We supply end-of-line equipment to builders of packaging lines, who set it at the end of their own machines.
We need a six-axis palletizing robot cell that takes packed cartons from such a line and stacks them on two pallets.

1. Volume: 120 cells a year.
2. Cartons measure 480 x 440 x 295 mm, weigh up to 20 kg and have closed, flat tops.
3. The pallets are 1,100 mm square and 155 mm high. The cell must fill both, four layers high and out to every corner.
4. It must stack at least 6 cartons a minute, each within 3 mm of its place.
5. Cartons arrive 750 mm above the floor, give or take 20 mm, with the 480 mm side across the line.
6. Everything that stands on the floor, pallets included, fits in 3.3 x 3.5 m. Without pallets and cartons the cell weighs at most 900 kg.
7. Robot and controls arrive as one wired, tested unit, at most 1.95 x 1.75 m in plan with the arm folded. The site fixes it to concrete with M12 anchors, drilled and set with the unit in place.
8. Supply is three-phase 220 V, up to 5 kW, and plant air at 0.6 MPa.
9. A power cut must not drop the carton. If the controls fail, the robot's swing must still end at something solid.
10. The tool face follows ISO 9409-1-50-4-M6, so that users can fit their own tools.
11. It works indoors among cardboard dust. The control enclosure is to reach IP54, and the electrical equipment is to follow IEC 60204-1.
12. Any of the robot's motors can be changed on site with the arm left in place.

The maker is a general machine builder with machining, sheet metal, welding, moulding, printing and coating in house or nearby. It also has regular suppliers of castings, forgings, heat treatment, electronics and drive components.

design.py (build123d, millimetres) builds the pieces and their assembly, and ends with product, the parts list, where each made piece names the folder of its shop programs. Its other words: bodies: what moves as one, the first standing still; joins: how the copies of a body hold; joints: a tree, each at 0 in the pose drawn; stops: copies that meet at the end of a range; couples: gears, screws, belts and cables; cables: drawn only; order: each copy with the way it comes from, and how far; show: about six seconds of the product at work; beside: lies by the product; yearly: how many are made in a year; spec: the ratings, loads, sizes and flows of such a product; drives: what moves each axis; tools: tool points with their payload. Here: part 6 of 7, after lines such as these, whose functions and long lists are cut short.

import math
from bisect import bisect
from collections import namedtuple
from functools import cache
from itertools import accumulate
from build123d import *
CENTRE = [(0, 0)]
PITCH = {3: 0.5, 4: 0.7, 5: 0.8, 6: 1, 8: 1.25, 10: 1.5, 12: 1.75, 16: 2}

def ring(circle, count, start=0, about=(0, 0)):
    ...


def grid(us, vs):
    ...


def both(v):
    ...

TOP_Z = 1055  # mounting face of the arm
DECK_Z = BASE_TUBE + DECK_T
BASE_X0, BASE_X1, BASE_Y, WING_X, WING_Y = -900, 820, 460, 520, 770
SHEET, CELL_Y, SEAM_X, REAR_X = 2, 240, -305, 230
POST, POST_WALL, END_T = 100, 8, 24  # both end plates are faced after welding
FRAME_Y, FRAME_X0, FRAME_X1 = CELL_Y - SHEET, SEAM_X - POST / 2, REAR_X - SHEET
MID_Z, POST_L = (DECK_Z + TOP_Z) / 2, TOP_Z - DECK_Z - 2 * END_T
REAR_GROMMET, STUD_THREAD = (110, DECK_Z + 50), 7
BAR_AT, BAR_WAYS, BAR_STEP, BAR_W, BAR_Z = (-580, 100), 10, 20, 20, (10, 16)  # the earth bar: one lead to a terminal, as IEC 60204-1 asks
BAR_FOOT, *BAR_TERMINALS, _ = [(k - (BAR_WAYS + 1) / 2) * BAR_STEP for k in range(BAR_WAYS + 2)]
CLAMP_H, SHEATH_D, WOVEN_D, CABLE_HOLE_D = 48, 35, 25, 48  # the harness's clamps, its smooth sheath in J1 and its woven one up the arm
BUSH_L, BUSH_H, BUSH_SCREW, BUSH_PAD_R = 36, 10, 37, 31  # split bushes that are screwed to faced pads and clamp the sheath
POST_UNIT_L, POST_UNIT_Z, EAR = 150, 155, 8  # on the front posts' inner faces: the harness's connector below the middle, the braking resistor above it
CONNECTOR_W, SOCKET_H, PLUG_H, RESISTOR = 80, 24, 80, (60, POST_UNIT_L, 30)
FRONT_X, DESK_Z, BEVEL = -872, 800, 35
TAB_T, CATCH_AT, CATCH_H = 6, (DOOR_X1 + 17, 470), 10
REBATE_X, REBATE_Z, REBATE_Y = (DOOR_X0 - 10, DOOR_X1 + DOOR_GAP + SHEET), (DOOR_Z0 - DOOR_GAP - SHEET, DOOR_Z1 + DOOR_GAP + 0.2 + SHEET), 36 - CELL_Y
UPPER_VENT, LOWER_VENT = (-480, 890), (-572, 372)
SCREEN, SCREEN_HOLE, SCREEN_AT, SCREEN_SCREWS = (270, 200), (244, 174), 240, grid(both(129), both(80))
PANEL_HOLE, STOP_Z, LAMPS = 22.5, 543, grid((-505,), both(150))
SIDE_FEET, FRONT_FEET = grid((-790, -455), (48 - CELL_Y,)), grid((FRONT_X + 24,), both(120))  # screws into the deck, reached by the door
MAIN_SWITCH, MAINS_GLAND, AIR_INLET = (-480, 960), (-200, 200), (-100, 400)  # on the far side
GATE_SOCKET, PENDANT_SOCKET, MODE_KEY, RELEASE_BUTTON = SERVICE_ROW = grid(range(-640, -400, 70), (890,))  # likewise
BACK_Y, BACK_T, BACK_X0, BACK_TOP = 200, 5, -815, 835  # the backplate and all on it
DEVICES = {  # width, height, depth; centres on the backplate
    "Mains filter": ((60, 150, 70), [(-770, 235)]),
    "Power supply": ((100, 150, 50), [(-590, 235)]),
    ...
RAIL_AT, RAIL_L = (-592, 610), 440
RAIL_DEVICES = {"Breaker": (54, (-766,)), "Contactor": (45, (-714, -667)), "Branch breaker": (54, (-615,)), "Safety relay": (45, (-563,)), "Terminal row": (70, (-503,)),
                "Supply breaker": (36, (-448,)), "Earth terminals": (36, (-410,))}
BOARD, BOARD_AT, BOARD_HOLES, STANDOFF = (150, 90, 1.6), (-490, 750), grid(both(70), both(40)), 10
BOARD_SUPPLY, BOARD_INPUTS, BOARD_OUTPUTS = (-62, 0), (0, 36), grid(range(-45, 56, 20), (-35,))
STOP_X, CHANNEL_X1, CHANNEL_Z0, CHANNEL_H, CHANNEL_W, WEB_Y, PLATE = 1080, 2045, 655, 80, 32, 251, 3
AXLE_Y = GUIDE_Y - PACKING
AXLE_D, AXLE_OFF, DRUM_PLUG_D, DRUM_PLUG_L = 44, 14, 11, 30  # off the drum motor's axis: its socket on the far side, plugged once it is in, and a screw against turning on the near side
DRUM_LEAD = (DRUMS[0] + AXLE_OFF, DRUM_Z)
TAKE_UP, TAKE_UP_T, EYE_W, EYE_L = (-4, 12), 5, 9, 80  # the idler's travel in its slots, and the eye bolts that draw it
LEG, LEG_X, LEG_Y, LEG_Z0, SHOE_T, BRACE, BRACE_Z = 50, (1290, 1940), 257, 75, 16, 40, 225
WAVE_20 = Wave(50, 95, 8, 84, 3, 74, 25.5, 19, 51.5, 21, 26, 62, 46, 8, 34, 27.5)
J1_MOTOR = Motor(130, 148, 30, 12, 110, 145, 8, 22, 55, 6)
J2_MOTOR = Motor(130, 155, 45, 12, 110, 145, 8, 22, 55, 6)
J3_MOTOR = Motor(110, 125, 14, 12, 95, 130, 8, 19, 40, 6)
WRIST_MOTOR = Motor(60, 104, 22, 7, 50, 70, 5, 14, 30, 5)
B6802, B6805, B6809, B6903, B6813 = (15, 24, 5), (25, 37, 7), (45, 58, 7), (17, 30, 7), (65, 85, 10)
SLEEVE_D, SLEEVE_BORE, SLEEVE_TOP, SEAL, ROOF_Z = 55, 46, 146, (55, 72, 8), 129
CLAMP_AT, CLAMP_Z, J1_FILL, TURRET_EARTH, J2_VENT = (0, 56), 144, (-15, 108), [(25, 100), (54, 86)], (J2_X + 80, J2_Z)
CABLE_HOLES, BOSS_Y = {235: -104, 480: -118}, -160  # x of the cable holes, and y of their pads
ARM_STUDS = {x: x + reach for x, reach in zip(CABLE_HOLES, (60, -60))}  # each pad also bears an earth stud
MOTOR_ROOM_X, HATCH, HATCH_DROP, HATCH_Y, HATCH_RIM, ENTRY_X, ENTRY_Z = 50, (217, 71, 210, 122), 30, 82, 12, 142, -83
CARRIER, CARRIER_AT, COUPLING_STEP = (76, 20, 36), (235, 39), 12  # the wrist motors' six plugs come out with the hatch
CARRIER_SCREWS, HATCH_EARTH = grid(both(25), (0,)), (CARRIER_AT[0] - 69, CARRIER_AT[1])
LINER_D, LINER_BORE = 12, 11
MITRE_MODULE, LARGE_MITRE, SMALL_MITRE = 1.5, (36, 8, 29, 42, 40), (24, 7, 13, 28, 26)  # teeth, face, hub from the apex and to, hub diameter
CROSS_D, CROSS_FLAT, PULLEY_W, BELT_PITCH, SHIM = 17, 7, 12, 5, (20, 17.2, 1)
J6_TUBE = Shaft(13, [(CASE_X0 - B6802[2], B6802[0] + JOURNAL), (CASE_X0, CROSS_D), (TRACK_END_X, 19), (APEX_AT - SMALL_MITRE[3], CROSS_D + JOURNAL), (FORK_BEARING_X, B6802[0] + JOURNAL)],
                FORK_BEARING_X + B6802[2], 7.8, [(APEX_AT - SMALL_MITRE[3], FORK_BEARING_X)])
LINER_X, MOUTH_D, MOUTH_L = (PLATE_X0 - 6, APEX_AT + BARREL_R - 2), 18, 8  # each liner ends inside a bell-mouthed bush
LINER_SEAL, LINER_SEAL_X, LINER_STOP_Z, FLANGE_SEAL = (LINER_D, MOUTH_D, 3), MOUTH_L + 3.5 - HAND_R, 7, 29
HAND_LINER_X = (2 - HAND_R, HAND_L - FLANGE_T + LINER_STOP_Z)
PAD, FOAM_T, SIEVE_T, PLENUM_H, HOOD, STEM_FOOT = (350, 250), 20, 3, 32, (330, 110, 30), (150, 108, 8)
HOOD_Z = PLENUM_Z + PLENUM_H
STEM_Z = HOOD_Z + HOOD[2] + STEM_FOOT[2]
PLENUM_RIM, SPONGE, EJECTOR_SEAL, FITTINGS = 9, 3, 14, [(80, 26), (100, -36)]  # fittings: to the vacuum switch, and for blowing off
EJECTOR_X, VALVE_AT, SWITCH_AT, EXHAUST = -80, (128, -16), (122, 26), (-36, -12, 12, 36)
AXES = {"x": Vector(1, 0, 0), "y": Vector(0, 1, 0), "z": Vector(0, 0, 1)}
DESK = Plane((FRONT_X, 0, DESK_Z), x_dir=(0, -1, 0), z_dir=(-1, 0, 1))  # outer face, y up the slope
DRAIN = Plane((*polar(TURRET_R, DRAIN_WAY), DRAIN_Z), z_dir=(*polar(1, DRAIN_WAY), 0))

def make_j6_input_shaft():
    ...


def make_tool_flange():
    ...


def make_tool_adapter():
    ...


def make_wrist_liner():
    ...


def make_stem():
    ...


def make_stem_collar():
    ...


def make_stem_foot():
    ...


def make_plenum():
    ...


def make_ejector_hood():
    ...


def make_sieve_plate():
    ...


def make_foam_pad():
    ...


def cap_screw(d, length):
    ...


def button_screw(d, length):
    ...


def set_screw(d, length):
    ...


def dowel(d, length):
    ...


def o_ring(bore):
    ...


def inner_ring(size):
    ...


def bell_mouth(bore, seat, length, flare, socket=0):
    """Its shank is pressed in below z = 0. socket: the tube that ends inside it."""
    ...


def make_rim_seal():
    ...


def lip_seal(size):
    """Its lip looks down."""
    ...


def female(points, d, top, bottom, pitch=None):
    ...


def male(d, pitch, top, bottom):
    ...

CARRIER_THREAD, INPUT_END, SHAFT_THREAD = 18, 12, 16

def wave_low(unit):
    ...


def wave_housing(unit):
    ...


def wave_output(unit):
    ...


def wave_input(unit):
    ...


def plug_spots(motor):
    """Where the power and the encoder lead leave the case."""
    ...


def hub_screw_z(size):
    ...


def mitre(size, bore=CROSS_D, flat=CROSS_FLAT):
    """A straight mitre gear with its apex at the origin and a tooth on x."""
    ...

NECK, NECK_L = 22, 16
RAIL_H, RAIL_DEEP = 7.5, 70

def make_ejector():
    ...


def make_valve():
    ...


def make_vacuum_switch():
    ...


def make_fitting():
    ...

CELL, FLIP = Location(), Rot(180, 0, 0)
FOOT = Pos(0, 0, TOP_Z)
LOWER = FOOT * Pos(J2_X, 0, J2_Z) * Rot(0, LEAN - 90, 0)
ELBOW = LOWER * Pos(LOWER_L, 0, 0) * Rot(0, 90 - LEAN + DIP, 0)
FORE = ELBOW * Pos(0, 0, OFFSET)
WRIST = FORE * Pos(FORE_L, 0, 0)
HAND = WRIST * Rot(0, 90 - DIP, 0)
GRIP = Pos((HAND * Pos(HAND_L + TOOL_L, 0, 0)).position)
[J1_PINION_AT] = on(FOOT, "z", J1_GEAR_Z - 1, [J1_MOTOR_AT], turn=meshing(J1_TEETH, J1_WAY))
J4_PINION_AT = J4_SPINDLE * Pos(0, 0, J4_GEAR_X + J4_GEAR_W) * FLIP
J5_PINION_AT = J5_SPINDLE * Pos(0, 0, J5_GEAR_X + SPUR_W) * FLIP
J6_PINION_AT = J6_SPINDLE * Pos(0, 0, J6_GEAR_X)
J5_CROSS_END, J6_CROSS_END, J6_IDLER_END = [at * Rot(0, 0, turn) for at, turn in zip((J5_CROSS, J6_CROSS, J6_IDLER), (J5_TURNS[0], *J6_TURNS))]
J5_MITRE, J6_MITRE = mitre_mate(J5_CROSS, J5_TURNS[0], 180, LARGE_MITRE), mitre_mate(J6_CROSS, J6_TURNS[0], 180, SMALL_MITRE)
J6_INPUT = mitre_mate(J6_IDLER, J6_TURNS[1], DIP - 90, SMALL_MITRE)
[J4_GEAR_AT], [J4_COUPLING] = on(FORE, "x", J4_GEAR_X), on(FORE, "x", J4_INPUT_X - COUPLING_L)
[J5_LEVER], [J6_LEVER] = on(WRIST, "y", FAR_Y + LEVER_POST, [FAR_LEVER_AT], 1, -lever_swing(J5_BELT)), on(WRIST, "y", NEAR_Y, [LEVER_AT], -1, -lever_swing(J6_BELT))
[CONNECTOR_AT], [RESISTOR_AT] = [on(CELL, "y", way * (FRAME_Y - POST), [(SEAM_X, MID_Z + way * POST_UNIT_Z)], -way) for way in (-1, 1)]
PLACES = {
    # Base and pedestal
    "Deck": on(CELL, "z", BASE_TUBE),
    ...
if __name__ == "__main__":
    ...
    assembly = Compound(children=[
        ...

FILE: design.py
        *[at * inner_ring(B6813) for at in PLACES["Trunnion bearing inner"]],  # Trunnion bearing inner
        *[at * cap_screw(4, 12) for at in PLACES["J5 output screw"]],  # J5 output screw
        *[at * set_screw(6, 8) for at in PLACES["Hand plug"]],  # Hand plug
        *[at * bell_mouth(LINER_BORE, MOUTH_D, MOUTH_L, 6, LINER_D) for at in PLACES["Hand bush"]],  # Hand bush
        *[at * wave_housing(WAVE_20) for at in PLACES["J6 reducer housing"]],  # J6 reducer housing
        *[at * wave_output(WAVE_20) for at in PLACES["J6 reducer output"]],  # J6 reducer output
        *[at * wave_input(WAVE_20) for at in PLACES["J6 reducer input"]],  # J6 reducer input
        *[at * cap_screw(3, 16) for at in PLACES["J6 housing screw"]],  # J6 housing screw
        *[at * make_j6_input_shaft() for at in PLACES["J6 input shaft"]],  # J6 input shaft
        *[at * cap_screw(3, 8) for at in PLACES["J6 input screw"]],  # J6 input screw
        *[at * mitre(SMALL_MITRE, CROSS_D, J6_TUBE.flat) for at in PLACES["J6 input mitre"]],  # J6 input mitre
        *[at * set_screw(4, 5) for at in PLACES["J6 input set screw"]],  # J6 input set screw
        *[at * lip_seal(LINER_SEAL) for at in PLACES["Liner seal"]],  # Liner seal
        *[at * make_wrist_liner() for at in PLACES["Wrist liner"]],  # Wrist liner
        *[at * make_tool_flange() for at in PLACES["Tool flange"]],  # Tool flange
        *[at * o_ring(FLANGE_SEAL) for at in PLACES["Flange O-ring"]],  # Flange O-ring
        *[at * cap_screw(4, 12) for at in PLACES["Flange screw"]],  # Flange screw
        *[at * make_tool_adapter() for at in PLACES["Tool adapter"]],  # Tool adapter
        *[at * cap_screw(6, 16) for at in PLACES["Adapter screw"]],  # Adapter screw
        *[at * dowel(6, 20) for at in PLACES["Tool dowel"]],  # Tool dowel
        *[at * make_stem_collar() for at in PLACES["Stem collar"]],  # Stem collar
        *[at * button_screw(6, 16) for at in PLACES["Collar screw"]],  # Collar screw
        *[at * make_stem() for at in PLACES["Stem"]],  # Stem
        *[at * make_stem_foot() for at in PLACES["Stem foot"]],  # Stem foot
        *[at * button_screw(6, 50) for at in PLACES["Hood screw"]],  # Hood screw
        *[at * make_ejector_hood() for at in PLACES["Ejector hood"]],  # Ejector hood
        *[at * make_plenum() for at in PLACES["Plenum"]],  # Plenum
        *[at * make_sieve_plate() for at in PLACES["Sieve plate"]],  # Sieve plate
        *[at * button_screw(6, 12) for at in PLACES["Sieve screw"]],  # Sieve screw
        *[at * make_rim_seal() for at in PLACES["Rim seal"]],  # Rim seal
        *[at * o_ring(EJECTOR_SEAL) for at in PLACES["Ejector O-ring"]],  # Ejector O-ring
        *[at * make_foam_pad() for at in PLACES["Foam pad"]],  # Foam pad
        *[at * make_ejector() for at in PLACES["Ejector"]],  # Ejector
        *[at * cap_screw(4, 16) for at in PLACES["Ejector screw"]],  # Ejector screw
        *[at * make_fitting() for at in PLACES["Vacuum fitting"]],  # Vacuum fitting
        *[at * make_valve() for at in PLACES["Valve"]],  # Valve
        *[at * cap_screw(4, 12) for at in PLACES["Valve screw"]],  # Valve screw
        *[at * make_vacuum_switch() for at in PLACES["Vacuum switch"]],  # Vacuum switch
    ])


# ======== The product
S235, S355, DC01, GEAR_STEEL = "mild steel S235", "structural steel S355", "steel DC01", "alloy steel 42CrMo4"
A356, A6061, A5052 = "aluminium A356", "aluminium 6061-T6", "aluminium 5052-H32"
YELLOW, CREAM, BLACK, WHITE, GREEN = "#f7d927 paint", "#f6f5df paint", "#2e2e2e paint", "#ececec paint", "#9fe8a6 paint"
MOTOR_BLACK, TOOL_BLACK, TOOL_GREY, STEEL, GREY, DARK = "#2a2a2c paint", "#262626 paint", "#b4b4b6 paint", "steel", "#c2c2c4 plastic", "#303032 plastic"


def made(folder, material, finish):
    return {"folder": folder, "material": material, "finish": finish}


def standard(name, finish="blackened steel"):
    return {"bought": name, "finish": finish}


def unit(name, grams, finish, threads=None, **more):
    return {"bought": name, "grams": grams, "finish": finish, **({"threads": threads} if threads else {}), **more}


def carrier(name, size, grams):
    return unit(name, grams, STEEL, female(ring(size.carrier_circle, size.carrier_screws), size.carrier_screw, 0, CARRIER_THREAD))


def output(name, size, grams):
    return unit(name, grams, STEEL, female(ring(size.out_circle, size.out_screws), 4, size.out_z, size.out_z - 6))


def shaft_thread(motor):
    return female(CENTRE, 6, -motor.shaft, SHAFT_THREAD - motor.shaft)


def hub_thread(z, r, flat=CROSS_FLAT):
    return [{"male": False, "d": 4, "pitch": PITCH[4], "from": [r, 0, z], "to": [flat, 0, z]}]


def mitre_gear(size, bore, flat, grams):
    name = f"mitre gear, module 1.5, {size[0]} teeth, hardened, bore {bore} F7 with a flat at {flat} and set screw hole"
    return unit(name, grams, STEEL, hub_thread(hub_screw_z(size), size[4] / 2, flat), material="steel")


def sealed(number, size, grams):
    """One ring of a ball bearing with two lip seals."""
    return unit("ball bearing {}-2RS, {} x {} x {}".format(number, *size), grams, STEEL, material="bearing steel")


def hollow_shaft(name, size, grams):
    return unit(name, grams, STEEL, female(ring(size.in_circle, 6), 3, wave_low(size), wave_low(size) + 4.5))


BRAKED = "shaft seal, 3000 rpm (5000 at most), with 24 V brake and 17-bit multi-turn encoder"  # each motor's shaft stands in a greased gear room
J1_SERVO, J2_SERVO = f"AC servomotor, 130 flange, 220 V 1.5 kW, 4.8 N m, {BRAKED}", f"AC servomotor, 130 flange, 220 V 3 kW, 9.6 N m, {BRAKED}"
J3_SERVO, WRIST_SERVO = f"AC servomotor, 110 flange, 220 V 1.8 kW, 6 N m, {BRAKED}", f"AC servomotor, 60 flange, 220 V 400 W, 1.27 N m, {BRAKED}"
J1_UNIT = "hollow cycloidal reducer, size 100C, 36.75 to 1, 980 N m, with main bearings, seals and tapped flange"
J2_UNIT = "two-stage cycloidal reducer, size 125N, 161 to 1, 1225 N m, with main bearings and seals"
J3_UNIT = "two-stage cycloidal reducer, size 60N, 121 to 1, 600 N m, with main bearings and seals"
WAVE_25_UNIT = "strain wave reducer, hollow unit 25, 100 to 1, 67 N m, bore 29, sealed, output spigot 76 h7"
WAVE_20_UNIT = "strain wave reducer, hollow unit 20, 50 to 1, 25 N m, bore 21, sealed, output spigot 62 h7"
STOP_BUTTON, DRUM_MOTOR, IDLER = "emergency stop button, 68 mm head, latching", "geared drum motor 80 x 490, 24 V 60 W, with run input and M8 socket", "idler drum 80 x 490 with bearings"
NECK_THREAD, SOCKET_THREAD = male(NECK, 1.5, 0, -NECK_L), female(CENTRE, NECK, 0, -NECK_L, 1.5)
AXLE_THREADS = female(CENTRE, 8, AXLE_Y, AXLE_Y - 20) + female(CENTRE, 8, -AXLE_Y, 20 - AXLE_Y)
GLAND, GLAND_NUT = unit("cable gland M25 with strain relief", 25, DARK, male(25, 1.5, 0, -NECK_L)), unit("gland nut M25 x 1.5", 5, DARK, female(CENTRE, 25, 0, 6, 1.5))
SMALL_PULLEY_UNIT = unit("timing pulley HTD 5M, 24 teeth, 9 mm belt, bore 17 with flat and set screw hole", 26, "aluminium", hub_thread(0, 16), material="aluminium")
RING_NUT = unit("ring nut M22 x 1.5", 5, DARK, female(CENTRE, NECK, 0, 6, 1.5))
CONNECTOR = "heavy-duty modular connector, size 48, 40 A power and screened signal modules, keyed, with locking levers"
HARNESS_CLAMP = unit("rubber-lined harness clamp 36 on an M6 post", 70, DARK, male(6, 1, 0, -7))
RING_CLAMP = unit("rubber-lined harness clamp 26 on an M6 post", 65, DARK, male(6, 1, 0, -7))
CABLE_BUSH = unit("split flanged strain-relief bush for a 25 sheath, with rubber insert and two clamping screws", 60, DARK, material="PA6-GF30")
WELD_STUD = unit("earthing weld stud M6 with collar, ring terminal, toothed washer and nut", 16, "zinc steel", material="steel")
SCREWED_STUD = unit("earth stud M6 with collar, ring terminal, toothed washer and nut", 20, "brass", male(6, 1, 0, -STUD_THREAD), material="brass")
LOCK_WASHER, SHIM_RING = unit("serrated lock washer 6.4 x 10 x 1", 0.4, STEEL, material="steel"), unit("shim ring 17 x 20 x 1", 0.6, STEEL, material="steel")
SLOTTED_SHIM = unit("slotted shim 8.4 x 16 x 1", 1, "zinc steel", material="steel")
EYE_THREAD = [{"male": True, "d": 8, "pitch": PITCH[8], "from": [EYE_L, 0, EYE_W / 2], "to": [20, 0, EYE_W / 2]}]
ROLLER_INNER, ROLLER_OUTER = [unit("belt idler roller 30 x 10 on a sealed ball bearing, bore 5", grams, STEEL, material="bearing steel") for grams in (3, 40)]
LINER_BUSH = unit("bell-mouth cable bush 11 x 18, nylon", 3, DARK, material="PA6")


def copies(*names):
    return [c for name in names for c in ([name] if name not in PLACES else [f"{name}-{k + 1}" for k in range(len(PLACES[name]))])]


def where(frame, *point):
    return list((frame * Pos(*point)).position)


def toward(frame, *direction):
    return list(((frame * Pos(*direction)).position - frame.position).normalized())


def hinge(name, parent, child, frame, axis, at=(0, 0, 0), **more):
    return {"name": name, "type": "hinge", "on": parent, "moves": child, "at": where(frame, *at), "axis": toward(frame, *AXES[axis]), **more}


def spindle(name, parent, frame, axis, at=(0, 0, 0)):
    return hinge(name, parent, name, frame, axis, at)


def couple(follows, drive, ratio, follower, driver, **more):
    return {"follows": follows, "drive": drive, "ratio": ratio, "between": copies(follower, driver), **more}


def drive(joint, rated, peak, speed, **more):
    return {"joint": joint, "by": copies(f"{joint} motor", f"{joint} motor rotor"), "rated": rated, "peak": peak, "speed": speed, "brake": True, **more}


def joined(how, first, *others):
    return [[a, b, how] for a in copies(first) for b in copies(*others)]


def paired(how, first, second):
    return [[a, b, how] for a, b in zip(copies(first), copies(second))]


def bearing_fits(name, housing, shaft):
    return joined("press", housing, f"{name} outer") + joined("press", shaft, f"{name} inner")


def put(names, way=None, travel=60, frame=CELL, **more):
    """A step of the order; way is an axis of the frame, such as "-y"."""
    names = [names] if isinstance(names, str) else names
    coming = {"from": toward(frame, *AXES[way[-1]] * (-1 if way[0] == "-" else 1)), "travel": travel} if way else {}
    return {"put": copies(*names), **coming, **more}


def sideways(name, frame, axis, lift, reach):
    """Screws that come in from the side, square to the frame, and then go in along its axis."""
    steps, ways = [], [Vector(toward(frame, *v * way)) for key, v in AXES.items() if key != axis for way in (-1, 1)]
    for copy, at in zip(copies(name), PLACES[name]):
        out = max(ways, key=(at.position - frame.position).dot)
        steps.append({"put": [copy], "path": [list(Vector(toward(frame, *AXES[axis])) * lift), list(out * reach)]})
    return steps


def group(name, way, travel, frame, *steps):
    return [{"group": name, "steps": flat(steps)}, put("@" + name, way, travel, frame)]


def flat(steps):
    return [s for step in steps for s in (step if isinstance(step, list) else [step])]


def rings(name, k=1):
    return [f"{name} outer-{k}", f"{name} inner-{k}"]


def cartridge_steps(name, bearing, shaft, gear, tag, frame):
    """The pulley's bearing is pressed onto the shaft first. A stepped mandrel then bears on the shaft and both its rings, over an anvil under both rings of the other: the balls carry nothing."""
    return group(name, "z", 120, frame, put(name), put(rings(bearing, 1), "-z", 20, frame),
                 group(f"{shaft} and bearing", "z", 100, frame, put(shaft), put(rings(bearing, 2), "z", 30, frame)),
                 put(f"{tag} mitre shim", "-z", 30, frame), put(gear, "-z", 30, frame), put(f"{tag} mitre set screw", "x", 25, frame))


def pulley_steps(name, tag, frame):
    return group(name, "z", 30, frame, put(name), put(f"{tag} pulley set screw", "x", 25, frame))


def tension_steps(joint, k, frame):
    return [*group(f"{joint} tensioner", "z", 30, frame, put(f"Tension lever-{k}"), put(rings(f"{joint} roller"), "z", 20, frame), put(f"Roller screw-{k}", "z", 20, frame)),
            put(f"{joint} lever screw", "z", 60, frame)]


def servo(joint):
    return [f"{joint} motor", f"{joint} motor rotor"]


def parts(joint, *names):
    return [f"{joint} reducer {name}" for name in names]


def cycloidal(joint):
    return parts(joint, "case", "carrier", "input")


def strain_wave(joint):
    return parts(joint, "housing", "output", "input")


WRIST_ORDER = [
    put("Forearm"), put(["Forearm hub", "Forearm dowel"], "-x", 20, FORE),
    *group("J4 drive", "x", 480, FORE, put(strain_wave("J4")), put("J4 coupling", "-x", 20, FORE), put("J4 coupling screw", "-x", 40, FORE), put("J4 shaft", "-x", 30, FORE), put("J4 coupling set screw", "x", 20, J4_COUPLING)),
    put("J4 housing screw", "x", 40, FORE), *group("bearing plate", "x", 30, FORE, put("Bearing plate"), put(rings("Root bearing"), "x", 20, FORE)), put("J4 output screw", "x", 30, FORE),
    put("Bearing retainer", "x", 20, FORE), put("Retainer screw", "x", 20, FORE),
    *group("J4 gear", "-x", 40, FORE, put("J4 gear"), put(rings("J4 bearing"), "x", 20, FORE)), put("J4 gear screw", "x", 20, J4_GEAR_AT),
    *group("outer shaft", "-x", 550, FORE, put("J5 shaft"), put(rings("Hub bearing"), "-x", 30, FORE), put("J5 gear", "-x", 20, FORE)),
    put("Mitre spacer", "x", 40, FORE), put("J5 shaft mitre", "x", 30, FORE), put("J5 shaft set screw", "x", 20, J5_MITRE),
    *group("fork", "x", 620, FORE, put("Wrist fork"), put("Fork bush", "x", 20, FORE), put("Fork plug-1", "-z", 20, FORE), put("Fork plug-2", "z", 20, FORE),
           group("inner shaft", "-x", 100, FORE, put("J6 shaft"), put("J6 shaft mitre", "x", 70, FORE), put("J6 shaft set screw", "x", 20, J6_MITRE), put(rings("Fork bearing"), "x", 20, FORE))),
    put("Fork screw", "x", 300, FORE), put("Tube seal", "-x", 30, FORE), put("J6 gear", "-x", 30, FORE), put(rings("Plate bearing"), "-x", 20, FORE),
    *group("gear case", "-x", 100, FORE, put("Gear case"), put("Gear case plug", "x", 20, FORE)), put("Hub screw", "-x", 100, FORE),
    put("Motor plate dowel", "-x", 30, FORE),
    put("Motor plate", "-x", 30, FORE), put("Motor plate screw", "-x", 40, FORE), put("Forearm liner", "-x", 800, FORE), put(["Liner cap", "Wrist motor O-ring"], "-x", 20, FORE),
    *[step for j, at in (("J4", J4_PINION_AT), ("J5", J5_PINION_AT), ("J6", J6_PINION_AT))
      for step in group(f"{j} motor and pinion", "-x", 60, FORE, put(servo(j)), put(f"{j} pinion", "x", 40, FORE), put(f"{j} set screw", "x", 12, at))],
    put("Wrist motor screw", "-x", 160, FORE),
    *group("tilting body", "x", 140, FORE, put("Tilting body"), put(rings("Trunnion bearing"), "-y", 20, CELL), put("Hand plug-1", "-z", 20, HAND), put("Hand plug-2", "z", 20, HAND)),
    put(strain_wave("J5"), "y", 70), put("J5 housing screw", "y", 50), put("J5 output screw", "-y", 120),
    *group("J6 drive", "x", 140, HAND, put(strain_wave("J6")), put("J6 input shaft", "-x", 20, HAND), put("J6 input screw", "-x", 70, HAND),
           put("J6 input mitre", "-x", 30, HAND), put("J6 input set screw", "x", 20, J6_INPUT)),
    put("J6 housing screw", "x", 50, HAND), *group("flange", "x", 190, HAND, put("Tool flange"), put("Flange O-ring", "-x", 20, HAND), put("Wrist liner", "-x", 20, HAND)),
    put("Flange screw", "x", 30, HAND), put("Liner seal", "-x", 20, HAND), put("Hand bush", "-x", 20, HAND),
    *cartridge_steps("Far cartridge", "Far bearing", "J5 cross shaft", "J5 cross mitre", "J5", J5_CROSS_END),
    *cartridge_steps("Root cartridge", "Near bearing", "J6 cross shaft", "J6 cross mitre", "J6", J6_CROSS_END),
    *cartridge_steps("Wrist cartridge", "Idler bearing", "J6 idler shaft", "J6 idler mitre", "Idler", J6_IDLER_END),
    put("Far cartridge screw", "y", 60), put("Near cartridge screw", "-y", 30), put("J5 input pulley", "y", 30), put("J5 pulley screw", "y", 20),
    *pulley_steps("J5 cross pulley", "J5", J5_CROSS_END), *pulley_steps("J6 cross pulley", "J6", J6_CROSS_END), *pulley_steps("J6 idler pulley", "Idler", J6_IDLER_END),
    put("J5 belt", in_place="wound"), put("J6 belt", in_place="wound"),  # each endless belt is laid slack over its pulleys' flanges, before its roller goes on
    put("Lever post", "y", 60), *tension_steps("J5", 1, J5_LEVER), *tension_steps("J6", 2, J6_LEVER),
    put("Far cover", "y", 60), put("Far cover screw", "y", 70), put("Near cover", "-y", 30), put("Near cover screw", "-y", 40),
]
ARM_ORDER = [
    put("Turret floor"), put("J1 case O-ring", "-z", 20), put(cycloidal("J1"), "-z", 40), put("J1 case screw", "z", 40), put("Centre gear", "z", 30), put("Centre gear screw", "z", 30),
    *group("turret", "z", 40, CELL, put("Turret"), put("Sleeve seal", "-z", 40), put("Drain plug", "z", 20, DRAIN.location),
           put(["Turret clamp", "J1 fill plug", "Turret earth"], "z", 20), put("Ring clamp", "x", 20), put("J2 vent plug", "y", 20)),
    put("Floor dowel", "-z", 90), put("Floor screw", "-z", 90), *group("stop pin", "-z", 70, CELL, put("J1 stop pin"), put("Stop buffer", "z", 70)), put("Stop pin screw", "-z", 80),
    *group("foot", "-z", 170, CELL, put("Foot"), put("Foot drain plug", "y", 20), put("Cable sleeve", "z", 60), put("Sleeve bush-1", "z", 30), put("Sleeve bush-2", "-z", 30), put("J1 carrier O-ring", "z", 130)), put("J1 carrier screw", "-z", 60), put("J1 O-ring", "z", 20),
    *group("J1 drive", "z", 300, CELL, put(servo("J1")), put("J1 pinion", "-z", 50), put("J1 set screw", "x", 20, J1_PINION_AT)), put("J1 motor screw", "z", 200),
    put("J2 case O-ring", "-y", 60), put(cycloidal("J2"), "-y", 110), put("J2 case screw", "-y", 70), put("J2 O-ring", "y", 20), put(servo("J2"), "y", 80), put("J2 motor screw", "y", 220),
    put("J2 lock washer", "-y", 30), put("J2 draw screw", "-y", 70),
    *group("lower arm", "-y", 40, CELL, put("Lower arm"), put(["J2 carrier O-ring", "J3 carrier O-ring", "Arm bush", "Arm earth"], "y", 60), put("Arm bush screw", "y", 40)), put("J2 carrier screw", "-y", 160),
    *group("elbow", "y", 40, CELL, put("Elbow housing"), put("Elbow bush", "-z", 50, ELBOW), put("Elbow bush screw", "-z", 40, ELBOW), put(cycloidal("J3"), "y", 180), put("J3 case O-ring", "y", 110),
           put("J3 motor plate", "y", 110), put("J3 case screw", "y", 150), put(["J3 vent plug", "Elbow earth"], "y", 90), put("J3 O-ring", "y", 90),
           put(servo("J3"), "y", 130), put("J3 motor screw", "y", 160), put("J3 lock washer", "-y", 30), put("J3 draw screw", "-y", 70)),
    put("J3 carrier screw", "-y", 130), put("Grease plug", "-y", 120),
    *group("forearm and wrist", "x", 240, FORE, *WRIST_ORDER), put("Gear case dowel", "x", 60, FORE), *sideways("Gear case screw", FORE, "x", 40, 100),
    *group("hatch", "y", 50, CELL, put("Elbow hatch"), put("Hatch earth", "-y", 20), put("Plug carrier", "-y", 20), put("Plug carrier screw", "y", 20)), put("Hatch screw", "y", 30),
]
GRIPPER_ORDER = [
    put("Plenum"), put("Ejector O-ring", "z"), put("Ejector", "z"), put("Ejector screw", "z"), put("Vacuum fitting", "z"), put("Ejector hood", "z"), put("Vacuum switch", "z"), put("Valve", "z"), put("Valve screw", "z"),
    *group("stem", "z", 30, CELL, put("Stem"), put("Stem foot", "-z"), put("Stem collar", "z")), put("Hood screw", "z", 70),
    put("Rim seal", "-z"), put("Sieve plate", "-z"), put("Sieve screw", "-z"), put("Foam pad", "-z"),
]
CABINET_ORDER = [
    put("Near side"), put("Door rebate", "y"), put("Door tab", "y"), put("Shell earth", "y", 20), put("Cabinet front", "y"), put("Far side", "y"), put("Door gasket", "-y"),
    put("Touchscreen", "z", 60, DESK.location), put("Screen screw", "-z", 50, DESK.location), put(["Red lamp", "Green lamp"], "z"), put("Lamp nut", "-z", 30),
    put(["Stop collar", "Stop head"], "-x"), put("Stop contacts", "x"), put("Main switch handle", "y"), put("Main switch", "-y"), put("Exit filter", "-y"), put("Exit filter screw", "y"),
    put(["Gate socket", "Pendant socket", "Mode key", "Release button"], "y"), put(["Socket nut", "Service contacts"], "-y"),
    put("Door switch", path=[[0, 50, 0], [-150, 0, 0], [0, -160, 0]]), put("Switch screw", "z"), put("Door washer-1", "z", 20),
    *group("door", "-y", 100, CELL, put("Door"), put("Door pan", "y"), put("Door earth", "y"), put("Filter fan", "-y", 80), put("Filter fan screw", "y")), put("Door washer-2", "-y", 30),
    put("Upper pivot", "z", 30), put("Lower pivot", "-z", 30),
]
CONVEYOR_ORDER = [
    put("Leg"), put("Leg shoe", "-z"), put("Long brace", "z"), put("Cross brace", "z"), put("Leg cap", "z"), put(["Near channel", "Far channel"], "z"), put("Take-up plate", "x"),
    *[step for k in range(1, 5) for step in group(f"foot {k}", "-z", 80, CELL, put(f"Levelling foot-{k}"), put(f"Foot lock nut-{k}", "z", 80))],
    *group("bed", "z", 160, CELL, put("Slider bed"), put("Near guide", "-y"), put("Far guide", "y"), put("End stop", "-x")),
    put(["Drum motor axle", "Drum motor shell"], "z", 170), put(["Idler axle", "Idler shell"], "z", 170), put(["Guide shim", "Axle shim", "Stop shim"], "z", 130),
    put(["Near guide screw", "Axle stop screw"], "-y"), put(["Far guide screw", "Drum plug"], "y"),
    *[{"put": [bolt], "path": [[-30, 0, 0], [0, 60 * way, 0]]} for bolt, way in zip(copies("Eye bolt"), (-1, 1))], put("Idler screw-1", "-y"), put("Idler screw-2", "y"), put("Take-up nut", "x", 30),
    put("Near guide nut", "y", 30), put("Far guide nut", "-y", 30), put("Sensor lens", "-y"), put("Carton sensor", "y"),
    put("Conveyor belt", in_place="threaded"),  # drawn in open, and spliced
]
ORDER = [
    put("Deck"), put("Sole nut", "-z", 40), put("Wing tube", "-z", 100), put("Long tube", "-z", 100), put("Cross tube", "-z", 100), put("Deck plug", "z", 20),
    *group("pedestal", "z", 100, CELL, put("Sole plate"), put(["Front post", "Rear post"], "z"), put("Crown plate", "z"), put("Base clamp", "y", 20)),
    *sideways("Sole bolt", CELL, "z", 80, 500),
    put("Harness socket", "y", 20), put("Socket screw", "y", 40), put("Braking resistor", "-y", 20), put("Resistor screw", "-y", 50), put("Harness plug", "y", 30),
    *group("arm", "z", 100, CELL, *ARM_ORDER), put("Foot dowel", "-z", 60), *sideways("Foot bolt", FOOT, "z", 47, 400),
    put("Earth bar", "z", 20), put("Earth bar screw", "z", 40), put("Backplate", "-x"), put("Backplate foot screw", "z", 30), put("Backplate post screw", "-x", 30), put(list(DEVICES), "-y", 200), put("Device screw", "-y", 220),
    put("Rail", "-y"), *[put(c, "-x", 460) for c in copies(*RAIL_DEVICES)[::-1]], put("Rail screw", "-y", 90),
    put("Board standoff", "-y"), put("Brake board", "-y"), put("Board screw", "-y"),
    *group("cabinet", "-x", 620, CELL, *CABINET_ORDER),
    *[{"put": [screw], "path": [[0, 0, 60], [0, -60 - y, 0], [1200, 0, 0]]} for screw, (_, y) in zip(copies("Cabinet screw"), SIDE_FEET + FRONT_FEET)],  # through the open pedestal
    put("Near seam screw", "-y"), put("Far seam screw", "y"),
    *group("rear panel", "x", 60, CELL, put("Rear panel"), put("Rear panel earth", "-x"), put("Conveyor gland", "x"), put("Conveyor gland nut", "-x")), put("Rear panel screw", "x"),
    *group("far panel", "y", 100, CELL, put("Far panel"), put("Far panel earth", "-y"), put(["Mains gland", "Air inlet"], "y"), put(["Mains gland nut", "Filter regulator"], "-y")), put("Far panel screw", "y"),
    *group("near panel", "-y", 60, CELL, put("Near panel"), put("Near panel earth", "y")), put("Near panel screw", "-y"),
    put("Tool adapter", "-z", 30), put("Tool dowel", "-z", 40), put("Adapter screw", "-z", 40), *group("gripper", "-z", 30, CELL, *GRIPPER_ORDER), *sideways("Collar screw", HAND, "x", 30, 300),
    *group("conveyor", "x", 300, CELL, *CONVEYOR_ORDER), put("Pallet", "z", 200), put("Carton", "x", 800),
]


def cable(d, finish, *way):
    """way: (body, frame, point, direction)."""
    return {"d": d, "finish": finish, "through": [[link, where(frame, *point), toward(frame, *direction)] for link, frame, point, direction in way]}


def in_lane(trunk, lane):
    """The trunk's way, moved aside to one lane of the bundle."""
    way, aside, last = [], Vector(0, *lane), Vector(1, 0, 0)
    for link, frame, point, direction in trunk:
        ahead = Vector(toward(frame, *direction))
        if last.cross(ahead).length > 1e-6:
            aside = aside.rotate(Axis((0, 0, 0), last.cross(ahead)), last.get_angle(ahead))
        way.append((link, CELL, Vector(where(frame, *point)) + aside, ahead))
        last = ahead
    return way


X, Y, Z = AXES.values()
TRUNK = [*[("base", CELL, (SEAM_X, POST - FRAME_Y + CLAMP_H, z), Z) for z in (MID_Z - POST_UNIT_Z + POST_UNIT_L / 2, MID_Z + 10)], ("base", CELL, (0, 0, 900), Z), ("base", FOOT, (0, 0, 0), Z),
         ("turret", FOOT, (0, 0, SLEEVE_TOP), Z), ("turret", FOOT, (*CLAMP_AT, CLAMP_Z + CLAMP_H), Y)]
(LOW_X, LOW_Y), (HIGH_X, HIGH_Y) = CABLE_HOLES.items()
J2_LOOP = [  # the free loops at J2 and J3 are each about 860 long: at the ends of the joint's range they still bend at 3.5 diameters or more
    ("turret", PLACES["Ring clamp"][0], (0, 0, CLAMP_H), X), ("lower arm", LOWER, (125, 140, -165), (0.2, 1.1, -0.3)), ("lower arm", LOWER, (190, 235, -220), (1.2, 0.4, -0.5)),
    ("lower arm", LOWER, (315, 205, -235), (1.1, -1.1, 0.3)), ("lower arm", LOWER, (335, 90, -170), (-0.5, -0.9, 0.7)),
    ("lower arm", LOWER, (255, 15, -75), (-0.7, -0.6, 1)), ("lower arm", LOWER, (LOW_X, LOW_Y + 6, 0), -Y), ("lower arm", LOWER, (LOW_X, LOW_Y - BUSH_L, 0), -Y)]
J3_LOOP = [("lower arm", LOWER, (HIGH_X, HIGH_Y - BUSH_L, 0), Y), ("lower arm", LOWER, (HIGH_X, HIGH_Y + 4, 0), Y), ("lower arm", LOWER, (465, -30, -50), (-0.4, 0.6, -1.1)),
           ("lower arm", LOWER, (365, 10, -180), (-0.9, 1.1, -1.2)), ("lower arm", LOWER, (395, 135, -260), (1.3, 1.1, -0.2)), ("lower arm", LOWER, (535, 150, -210), (1.4, -1.1, 1.5)),
           ("lower arm", LOWER, (595, 40, -125), (1, -1.1, 0.8))]
ELBOW_ENTRY = [("elbow", ELBOW, (ENTRY_X, 0, ENTRY_Z - BUSH_H), Z), ("elbow", ELBOW, (ENTRY_X, 0, ENTRY_Z + BUSH_L), Z)]
IN_ARM = ("lower arm", LOWER, ((LOW_X + HIGH_X) / 2, -205, 0), X)
ARM_TRUNK = [*TRUNK, ("turret", FOOT, (85, 122, 190), X), ("turret", FOOT, (275, -5, 225), (0.6, -1, 0.7)), *J2_LOOP, IN_ARM, *J3_LOOP[:-1]]
ELBOW_TRUNK = [*ARM_TRUNK, J3_LOOP[-1], *ELBOW_ENTRY]
LANES = ring(11, 3) + ring(28, 12)
ARM_LANES = dict(zip([LANES[2], *LANES[5:]], CENTRE + ring(18, 10, 33)))


def up_arm(trunk, lane):
    """Past the turret's clamp the leads of J1 and J2 have left the bundle, and the other ten close up round J3's power cable."""
    return in_lane(TRUNK, lane) + in_lane(trunk, ARM_LANES[lane])[len(TRUNK):]


def terminal(name, k=0, z=0, x=0):
    """Where a lead meets a unit on the backplate; x: beside its row of terminals."""
    if name in DEVICES:
        (width, _, depth), places = DEVICES[name]
        return Vector(places[k][0] + 10 - width / 2 + x, BACK_Y - depth - 8 * (x == 0), places[k][1] + z)
    if name in RAIL_DEVICES:
        return Vector(RAIL_DEVICES[name][1][k] + x, BACK_Y - RAIL_DEEP, RAIL_AT[1] + z)
    return Vector(BOARD_AT[0] + k, BACK_Y - STANDOFF - BOARD[2], BOARD_AT[1] + z)


def leaving(start, reach=-50):
    return [("base", CELL, start, -Y), ("base", CELL, (start.X + 45, reach, start.Z), X)]


def wire(d, finish, start, end, arriving=Y, reach=None, link="base"):
    """A lead in the cabinet: out from its terminal, across in front of the units, and in to its end."""
    end = Vector(end)
    middle = Vector((start.X + end.X) / 2, min(start.Y, end.Y) - 5 * d - 15 if reach is None else reach, (start.Z + end.Z) / 2)
    stand_off = [("base", CELL, (p.X, middle.Y + 4 * d, p.Z), way) for p, way in ((start, -Y), (end, Y)) if arriving == Y or p is start]
    return cable(d, finish, ("base", CELL, start, -Y), stand_off[0], ("base", CELL, middle, (end.X - start.X, 0, end.Z - start.Z)), *stand_off[1:], (link, CELL, end, arriving))


def from_bar(k, side=-1):
    """Out of one of the earth bar's terminals, toward the door or away from it."""
    x, z = BAR_AT[0] + BAR_TERMINALS[k], DECK_Z + BAR_Z[1] + 1.5
    return [("base", CELL, (x, BAR_AT[1] + side * reach, z), Y * side) for reach in (5.5, 16)]

def earth_lead(k, stud, *way, link="base"):
    """From the earth bar to a welded stud."""
    [frame] = PLACES[stud]
    points = [Vector(from_bar(k)[1][2]), *map(Vector, way), Vector(where(frame, 0, 0, 45))]
    return cable(4, EARTH, *from_bar(k), *[("base", CELL, p, c - a) for a, p, c in zip(points, points[1:], points[2:])], (link, frame, (0, 6, 8), (0, -0.3, -1)))


def at_stud(link, stud, k, side, way):
    """A lead's end on the ring terminal of a screwed stud. side: where it lies, in the stud's own axes; way: 1 leaving, -1 arriving."""
    return (link, PLACES[stud][k], side * 6 + Z * 6.5, side * way)


def to_socket(d, finish, start, z):
    """From a terminal in the cabinet to the harness's socket, z from its middle."""
    return cable(d, finish, ("base", CELL, start, -Y), ("base", CELL, (start.X, -40, start.Z), -Y), ("base", CONNECTOR_AT, (-CONNECTOR_W / 2, -z, SOCKET_H / 2), X))


def to_resistor(d, finish, start, z):
    return cable(d, finish, *leaving(start, -40), ("base", RESISTOR_AT, (-60, z, 110), X), ("base", RESISTOR_AT, (10 - RESISTOR[0] / 2, z, RESISTOR[2] + 8), -Z))


def to_coupling(k, y):
    """Up into one of the six couplings on the hatch."""
    x, z = CARRIER_AT[0] + (k - 2.5) * COUPLING_STEP, CARRIER_AT[1] - CARRIER[1] / 2
    return [("elbow", ELBOW, (176, y, z - 22), X), ("elbow", ELBOW, (x - 22, y, z - 22), X), ("elbow", ELBOW, (x, y, z), Z)]


def motor_cables():
    """A power and brake cable and an encoder cable from each drive to the harness's socket, and from its plug to the motor."""
    cables, thin_lanes, inlets = [], iter(LANES[3:]), accumulate(CABINET_CABLES, lambda z, d: z + d + 1, initial=-66)
    service_loop = [("elbow", ELBOW, (120, -25, 40), Z), ("elbow", ELBOW, (136, -8, 66), (1, 1, 0)), ("elbow", ELBOW, (152, 14, 38), (0, 0.4, -1))]
    for k, (joint, motor) in enumerate(zip(("J1", "J2", "J3", "J4", "J5", "J6"), (J1_MOTOR, J2_MOTOR, J3_MOTOR, *[WRIST_MOTOR] * 3))):
        [frame], large = PLACES[f"{joint} motor"], k < 3
        link = "turret" if k < 2 else "elbow"
        for n, plug in enumerate(plug_spots(motor), 2 * k):
            power, thick = n % 2 == 0, CABINET_CABLES[n]
            cables.append(to_socket(thick, "black rubber", terminal("Large drive" if large else "Small drive", k % 3, -55 if power else 20), next(inlets) + thick / 2))
            d, lane = (9 if large else 6) if power else 5, LANES[k] if large and power else next(thin_lanes)
            way = in_lane(TRUNK, lane) if k < 2 else up_arm(ARM_TRUNK if large else ELBOW_TRUNK, lane)
            if large:
                way += {"J1": [(link, frame, (plug.X + 8, -85, plug.Z - 35), (0, 0.3, 1))],
                        "J2": [(link, frame, (-100, 0, plug.Z), Y), (link, frame, (0, 100, plug.Z), X), (link, frame, (plug.X - 10, 68, plug.Z), (0.6, -1, 0))],
                        "J3": [(link, frame, (plug.X + 10, -220, 110 + plug.Z / 5), (-1, 0.4, -0.2)), (link, frame, (plug.X - 45, -125, plug.Z + 20), (0.4, 1, -0.2))]}[joint]
                cables.append(cable(d, "black rubber", *way, (link, frame, plug, (0, -plug.Y, 0))))
            else:
                tail, (_, y, z) = to_coupling(n - 6, 62), (ELBOW.inverse() * frame * Pos(plug)).position
                cables += [cable(d, "black rubber", *way, *service_loop, *to_coupling(n - 6, 52)),
                           cable(d, "black rubber", (link, frame, plug, Z), (link, ELBOW, (152, (y + 50) / 2, (z + 7) / 2), (0, 62 - y, 7 - z)), *tail)]
    return cables


def to_gripper(lane, y):
    """Through the two liners and down the stem. The loop between their bell mouths is 250 long; J5 at the end of its range takes 200."""
    return up_arm(ELBOW_TRUNK, lane) + [
        ("elbow", FORE, (186, y, 0), X), ("elbow", FORE, (LINER_X[0], y, 0), X), ("elbow", FORE, (LINER_X[1], y, 0), X), ("forearm", WRIST, (-108, y, 0), X),
        *[("forearm", WRIST, (x, y + aside, z), way) for x, aside, z, way in ((-88, 0, -20, -Z), (-88, 19, -39, Y), (-88, 38, -20, Z), (-82, 36, 45, (0.2, -0.1, 1)))],
        ("hand", HAND, (-100, y + 16, -6), (0.1, -1, 0.4)), ("hand", HAND, (-74, y, 0), X), ("hand", HAND, (HAND_LINER_X[0], y, 0), X), ("tool", HAND, (HAND_LINER_X[1], y, 0), X),
        ("tool", GRIP, (0, y, STEM_Z), -Z), ("tool", GRIP, (35, 3 * y, HOOD_Z + 8), X)]


# Electrics and air
#   Mains, 3 x 220 V, 25 A, in 4 mm2: gland, main switch, C25 breaker, filter, two contactors in series, then the three large drives; from these by a C10 breaker, in 1.5 mm2, to the three small ones.
#   The braking resistor is on the large drives' common link, and hangs in the pedestal, clear of the wiring; the small drives have their own. All terminals are finger-safe.
#   24 V, 14.6 A from the power supply, which has its own 6 A breaker, by the fuse terminals: controller, touchscreen, safety relay, lamps, fan, conveyor drum, carton sensor, gripper and brake board (8.6 A in all),
#   and by a 4 A fuse the control terminals of all six drives (3 A, looped through in 2 x 1 mm2): their logic, encoders and bus stay alive while the contactors are open.
#   3.6 V from the battery box, looped through the encoder ports of all six drives.
#   J1 to J3: large drives 1 to 3 (17 A, 51 A peak), 4 x 2.5 + 2 x 0.5 mm2. J4 to J6: small drives 1 to 3 (2.8 A, 9 A peak), 4 x 0.75 + 2 x 0.3 mm2. Each encoder has a screened cable to its drive.
#   In the cabinet these are servo cables of 13, 9 and 6 mm, which end at the harness's socket. From its plug on they are thin-walled ETFE cores (2.6 and 1.5 mm) in a braid: 9, 6 and 5 mm,
#   which fill half of the sheath that seals the J1 sleeve. The wrist motors' own leads meet the harness on the elbow's hatch. Each brake takes the pair in its motor's cable, from one of the brake board's six outputs (1 A each).
#   Earth: from the gland to a terminal of its own on the earth bar; from the bar's other terminals one lead each to filter, cabinet shell, door, three panels, turret and the earth terminals;
#   from these one each to the six drives, the power supply and the resistor; each motor by the fourth core of its cable. 4 mm2 leads bridge J2 and J3, from turret to lower arm to elbow, each end on its own stud;
#   the elbow's hatch has a lead from the earth contacts of its connector block.
#   Safety relay, two channels each: stop button, door switch, the resistor's thermostat, gate socket (the site's fence and its outside stop), pendant socket and mode key.
#   On a stop the controller brakes with the motors at once. After 0.4 s the relay cuts the 24 V of brake board and drum motor; after 0.5 s safe torque off, looped through all six drives, and the contactors.
#   With the key at teach the pendant's enabling switch takes the gate's place, at 250 mm/s. The release button feeds the brake board past the relay while it is held, for the one axis chosen on the screen.
#   Vacuum switch and the valve's two coils: the 4 mm tool cable, five cores, to the controller. Carton sensor: its cable to the controller, which runs the drum motor by way of the terminal row.
#   Air, 0.55 MPa: inlet, filter-regulator (its pressure switch goes to the controller), 6 mm hose, valve. The normally open way feeds the ejector, so a power cut drops no carton; the other blows into the plenum to let go.
CABINET_CABLES = (13, 6) * 3 + (9, 6) * 3
MAINS, EARTH, CONTROL, BUS, AIR, FLOOR_LEAD = "black rubber", "#40a040 plastic", "#2848b0 plastic", "#7040a0 plastic", "#3080e0 plastic", "#d8d8d8 plastic"
HOOD_TOP, DRIVES, EARTH_LANE = HOOD_Z + HOOD[2], grid(("Large drive", "Small drive"), range(3)), up_arm(ARM_TRUNK, LANES[14])
TO_CONVEYOR = [("base", CELL, (-300, 60, 300), X), ("base", CELL, (FRAME_X1 - 40, *REAR_GROMMET), X), ("base", CELL, (REAR_X + 30, *REAR_GROMMET), X), ("base", CELL, (500, 280, DECK_Z + 8), (1, 0.7, 0)),
               ("base", CELL, (BASE_X1, 450, DECK_Z + 8), X), ("base", CELL, (BASE_X1 + 40, 350, 8), -Y), ("base", CELL, (BASE_X1 + 40, -60, 8), -Y), ("base", CELL, (980, -30, 8), (1, 1, 0)),
               ("base", CELL, (LEG_X[0] - 70, LEG_Y - 10, 8), (0.5, 1, 0)), ("base", CELL, (LEG_X[0] - 10, LEG_Y + 55, 8), X), *[("base", CELL, (LEG_X[0] + 45, LEG_Y + 42, z), Z) for z in (120, 620)]]
CABLES = [
    *motor_cables(),
    cable(6, "black plastic", ("base", CELL, (AIR_INLET[0], FRAME_Y - 55, AIR_INLET[1]), -Y), *to_gripper(LANES[12], -2.2)[2:], ("tool", GRIP, (VALVE_AT[0] - 3, VALVE_AT[1] + 4, HOOD_TOP), Z)),
    cable(4, CONTROL, *leaving(terminal("Controller", 0, 30, 30), 60), ("base", CELL, (-330, 60, 560), (1, 0, -0.8)), ("base", CELL, (AIR_INLET[0] - 12, FRAME_Y - 55, AIR_INLET[1] + 12), Y)),
    cable(SHEATH_D, "black plastic", *TRUNK[2:5], ("turret", FOOT, (0, 1, SLEEVE_TOP + 12), Z)),  # a smooth sheath, its upper end potted round the leads, turns in the lips of the sleeve's two bushes
    cable(WOVEN_D, "black plastic", *J2_LOOP, IN_ARM, *J3_LOOP, *ELBOW_ENTRY),  # one woven sleeve from the ring clamp to the elbow, clamped there and in the three bushes, which take the pull
    to_socket(4, CONTROL, terminal("Controller", 0, -30), 62), cable(4, CONTROL, *to_gripper(LANES[13], 3.2), ("tool", GRIP, (*SWITCH_AT, HOOD_TOP - 8), Z)),
    *[cable(2, CONTROL, ("tool", GRIP, (SWITCH_AT[0] + 15, SWITCH_AT[1], z), X), ("tool", GRIP, (SWITCH_AT[0] + 36, 6, z), -Y), ("tool", GRIP, (VALVE_AT[0] + 18, VALVE_AT[1], z), -X))
      for z in range(HOOD_TOP + 20, HOOD_TOP + 29, 4)],
    cable(6, AIR, ("tool", GRIP, (VALVE_AT[0], VALVE_AT[1] - 6.5, HOOD_TOP), -Z), ("tool", GRIP, (90, -24, HOOD_Z + 8), -X), ("tool", GRIP, (0, -22, HOOD_Z + 8), -X), ("tool", GRIP, (EJECTOR_X + 34, 0, HOOD_Z + 14), -X)),
    cable(4, AIR, ("tool", GRIP, (VALVE_AT[0] + 6, VALVE_AT[1], HOOD_TOP), -Z), ("tool", GRIP, (132, -30, HOOD_Z + 12), (-0.6, -1, 0)), ("tool", GRIP, (112, -38, HOOD_Z + 20), -X), ("tool", GRIP, (*FITTINGS[1], HOOD_Z + 8), -Z)),
    cable(4, AIR, ("tool", GRIP, (*FITTINGS[0], HOOD_Z + 8), Z), ("tool", GRIP, (94, SWITCH_AT[1], HOOD_Z + 20), X), ("tool", GRIP, (SWITCH_AT[0] - 8, SWITCH_AT[1], HOOD_Z + 23), X)),
    cable(14, MAINS, ("base", CELL, (MAINS_GLAND[0], CELL_Y + 150, DECK_Z + 7), -Y), ("base", CELL, (MAINS_GLAND[0], CELL_Y + 30, MAINS_GLAND[1]), -Y), ("base", CELL, (MAINS_GLAND[0], FRAME_Y - 20, MAINS_GLAND[1]), -Y),
          ("base", CELL, (-160, 60, 600), Z), ("base", CELL, (-330, 20, 930), -X), ("base", CELL, (MAIN_SWITCH[0] + 8, FRAME_Y - 55, MAIN_SWITCH[1]), Y)),
    wire(12, MAINS, Vector(MAIN_SWITCH[0] - 10, FRAME_Y - 55, MAIN_SWITCH[1]), terminal("Breaker", 0, 12), reach=40),
    wire(12, MAINS, terminal("Breaker", 0, -12), terminal("Mains filter", 0, 40), reach=-90),
    wire(12, MAINS, terminal("Mains filter", 0, 10), terminal("Contactor", 0, -12), reach=-105),
    *[wire(4.5, MAINS, terminal("Contactor", 0, z), terminal("Contactor", 1, z)) for z in (8, 13, 18)],
    wire(12, MAINS, terminal("Contactor", 1, -12), terminal("Large drive", 0, 65)),
    wire(12, MAINS, terminal("Large drive", 2, 60), terminal("Branch breaker", 0, -12)),
    wire(8, MAINS, terminal("Branch breaker", 0, 12), terminal("Small drive", 0, 65)),
    wire(12, MAINS, terminal("Mains filter", 0, -20), terminal("Supply breaker", 0, 12), reach=-140),
    wire(6, MAINS, terminal("Supply breaker", 0, -12), terminal("Power supply", 0, -20), reach=-115),
    cable(4, EARTH, *from_bar(9, 1), ("base", CELL, (-440, 140, 135), X), ("base", CELL, (-270, 110, 170), X), ("base", CELL, (MAINS_GLAND[0] - 5, 175, MAINS_GLAND[1]), Y),
          ("base", CELL, (MAINS_GLAND[0] - 5, CELL_Y - NECK_L, MAINS_GLAND[1]), Y)),
    cable(4, EARTH, *from_bar(0), ("base", CELL, (-740, 60, 150), (-1, 0, 1)), ("base", CELL, terminal("Mains filter", 0, -50), Y)),
    earth_lead(1, "Shell earth", (-740, -100, 120)), earth_lead(2, "Door earth", (-640, -60, 150), (-720, -110, 230), link="door"),
    earth_lead(6, "Near panel earth", (-400, -30, 150), (-160, -60, 150)), earth_lead(7, "Rear panel earth", (-400, 10, 150), (60, 0, 150)), earth_lead(8, "Far panel earth", (-400, 45, 150), (-160, 60, 150)),
    cable(4, EARTH, *from_bar(4), ("base", CELL, (-440, -90, 400), (0.5, 0, 1)), ("base", CONNECTOR_AT, (-CONNECTOR_W / 2, -67, SOCKET_H / 2), X)),
    cable(4, EARTH, *EARTH_LANE[:len(TRUNK)], ("turret", FOOT, (-12, 92, CLAMP_Z + 24), (0.3, 0.6, -1)), at_stud("turret", "Turret earth", 0, -X, -1)),
    cable(4, EARTH, at_stud("turret", "Turret earth", 1, X, 1), ("turret", FOOT, (130, 112, 180), (1, 0, 0.2)), *EARTH_LANE[len(TRUNK) + 1:len(TRUNK) + len(J2_LOOP)],
          ("lower arm", LOWER, (ARM_STUDS[LOW_X], LOW_Y + 22, -34), (0, -1, 0.8)), at_stud("lower arm", "Arm earth", 0, Y, -1)),
    cable(4, EARTH, at_stud("lower arm", "Arm earth", 1, Y, 1), ("lower arm", LOWER, (ARM_STUDS[HIGH_X], HIGH_Y + 22, -34), (0.2, 1, -0.8)), *EARTH_LANE[-4:],
          ("elbow", ELBOW, (190, 100, -120), (-0.7, -0.3, 1)), ("elbow", ELBOW, (110, 62, -45), (-1, -0.6, 0.4)), ("elbow", ELBOW, (68, 22, -26), (-0.3, -1, 1)), at_stud("elbow", "Elbow earth", 0, Y, -1)),
    cable(5, EARTH, *from_bar(5), ("base", CELL, (-450, -30, 300), Z), ("base", CELL, (-410, -30, 540), Z), ("base", CELL, terminal("Earth terminals", 0, -18), Y)),
    cable(4, EARTH, ("elbow", ELBOW, (CARRIER_AT[0] - CARRIER[0] / 2, HATCH_Y - 14, CARRIER_AT[1]), -X), ("elbow", ELBOW, (HATCH_EARTH[0] + 6, HATCH_Y - 6.5, HATCH_EARTH[1]), -X)),
    *[wire(4, EARTH, terminal("Earth terminals", 0, z, x), end, reach=-45) for (x, z), end in
      zip(grid((-10, 0, 10), (-8, 2, 12)), [terminal(*unit, 70, 18) for unit in DRIVES] + [terminal("Power supply", 0, 60, 18)])],
    to_resistor(4, EARTH, terminal("Earth terminals", 0, 12, 10), -50), to_resistor(9, MAINS, terminal("Large drive", 1, -30), -30), to_resistor(3, CONTROL, terminal("Safety relay", 0, 20, 14), 0),
    *[wire(12 if a == "Large drive" else 8, MAINS, terminal(a, i, 47), terminal(b, k, 35), reach=-40) for (a, i), (b, k) in zip(DRIVES, DRIVES[1:]) if a == b],
    *[wire(d, finish, terminal(a, i, z, x), terminal(b, k, z - 8, x), reach=-28 - d)  # from drive to drive: bus, safe torque off, battery and control supply
      for (a, i), (b, k) in zip(DRIVES, DRIVES[1:]) for d, finish, z, x in ((4, BUS, 0, 0), (4, CONTROL, 0, 14), (3, CONTROL, -22, 14), (5, CONTROL, -50, 14))],
    wire(5, CONTROL, terminal("Terminal row", 0, -14, 20), terminal("Small drive", 2, -46, 14), reach=-20),
    wire(4, CONTROL, terminal("Safety relay", 0, -14, -14), terminal("Large drive", 0, 10, 14), reach=-45),
    wire(3, CONTROL, terminal("Battery box"), terminal("Small drive", 2, -22, 14)),
    *[wire(5, CONTROL, start, (x + u, FRAME_Y - deep, z), reach=60) for start, (x, z), u, deep in (
        (terminal("Safety relay", 0, 18, -14), GATE_SOCKET, 0, NECK_L - SHEET), (terminal("Safety relay", 0, 10, -14), PENDANT_SOCKET, -4, NECK_L - SHEET),
        (terminal("Controller", 0, 40, 60), PENDANT_SOCKET, 4, NECK_L - SHEET), (terminal("Safety relay", 0, 10, 14), MODE_KEY, 0, 55),
        (terminal("Terminal row", 0, 14, 20), RELEASE_BUTTON, 8, 55), (terminal("Brake board", BOARD_SUPPLY[0], BOARD_SUPPLY[1] + 4), RELEASE_BUTTON, -8, 55))],
    wire(5, CONTROL, terminal("Power supply", 0, 40), terminal("Terminal row", 0, -14), reach=-75),
    wire(4, CONTROL, terminal("Terminal row", 0, -5), terminal("Safety relay", 0, -14)),
    wire(4, CONTROL, terminal("Safety relay", 0, 20), terminal("Controller", 0, 20)),
    wire(4, CONTROL, terminal("Terminal row", 0, 14), terminal("Controller", 0, -40)),
    *[wire(3, CONTROL, terminal("Safety relay", 0, 4 * k), terminal("Contactor", k), reach=90 + 10 * k) for k in range(2)],
    wire(4, CONTROL, terminal("Safety relay", 0, 14), terminal("Brake board", *BOARD_SUPPLY)),
    wire(5, CONTROL, terminal("Controller", 0, -18), terminal("Brake board", *BOARD_INPUTS)),
    *[wire(3, CONTROL, terminal("Brake board", *at), terminal(*unit, -42), reach=-20) for at, unit in zip(BOARD_OUTPUTS, DRIVES)],
    wire(4, BUS, terminal("Controller", 0, -6), terminal("Large drive", 0, 8), reach=-35),
    wire(4, CONTROL, terminal("Safety relay", 0, -6), (FRONT_X + SHEET + 55, 0, STOP_Z), -X, -70),
    wire(6, BUS, terminal("Controller", 0, 10), DESK.from_local_coords((0, SCREEN_AT, -36)), DESK.z_dir),
    *[wire(2, CONTROL, terminal("Controller", 0, 24 + 12 * k + v), (x + v, y, TOP_Z - NECK_L), Z, 40) for k, (x, y) in enumerate(LAMPS) for v in both(3)],
    wire(4, CONTROL, terminal("Safety relay", 0, -20), (CATCH_AT[0], REBATE_Y + 14, CATCH_AT[1] + TAB_T + CATCH_H / 2), -Y, -150),
    wire(3, CONTROL, terminal("Terminal row", 0, 5), (LOWER_VENT[0], 52 - CELL_Y, LOWER_VENT[1]), -Y, -125, "door"),
    cable(6, FLOOR_LEAD, *leaving(terminal("Terminal row", 0, 0), -10), *in_lane(TO_CONVEYOR, (-3.2, 0)),
          ("base", CELL, (DRUM_LEAD[0] + 50, WEB_Y + 60, DRUM_LEAD[1] - 10), -X), ("base", CELL, (DRUM_LEAD[0], AXLE_Y + DRUM_PLUG_L, DRUM_LEAD[1]), -Y)),
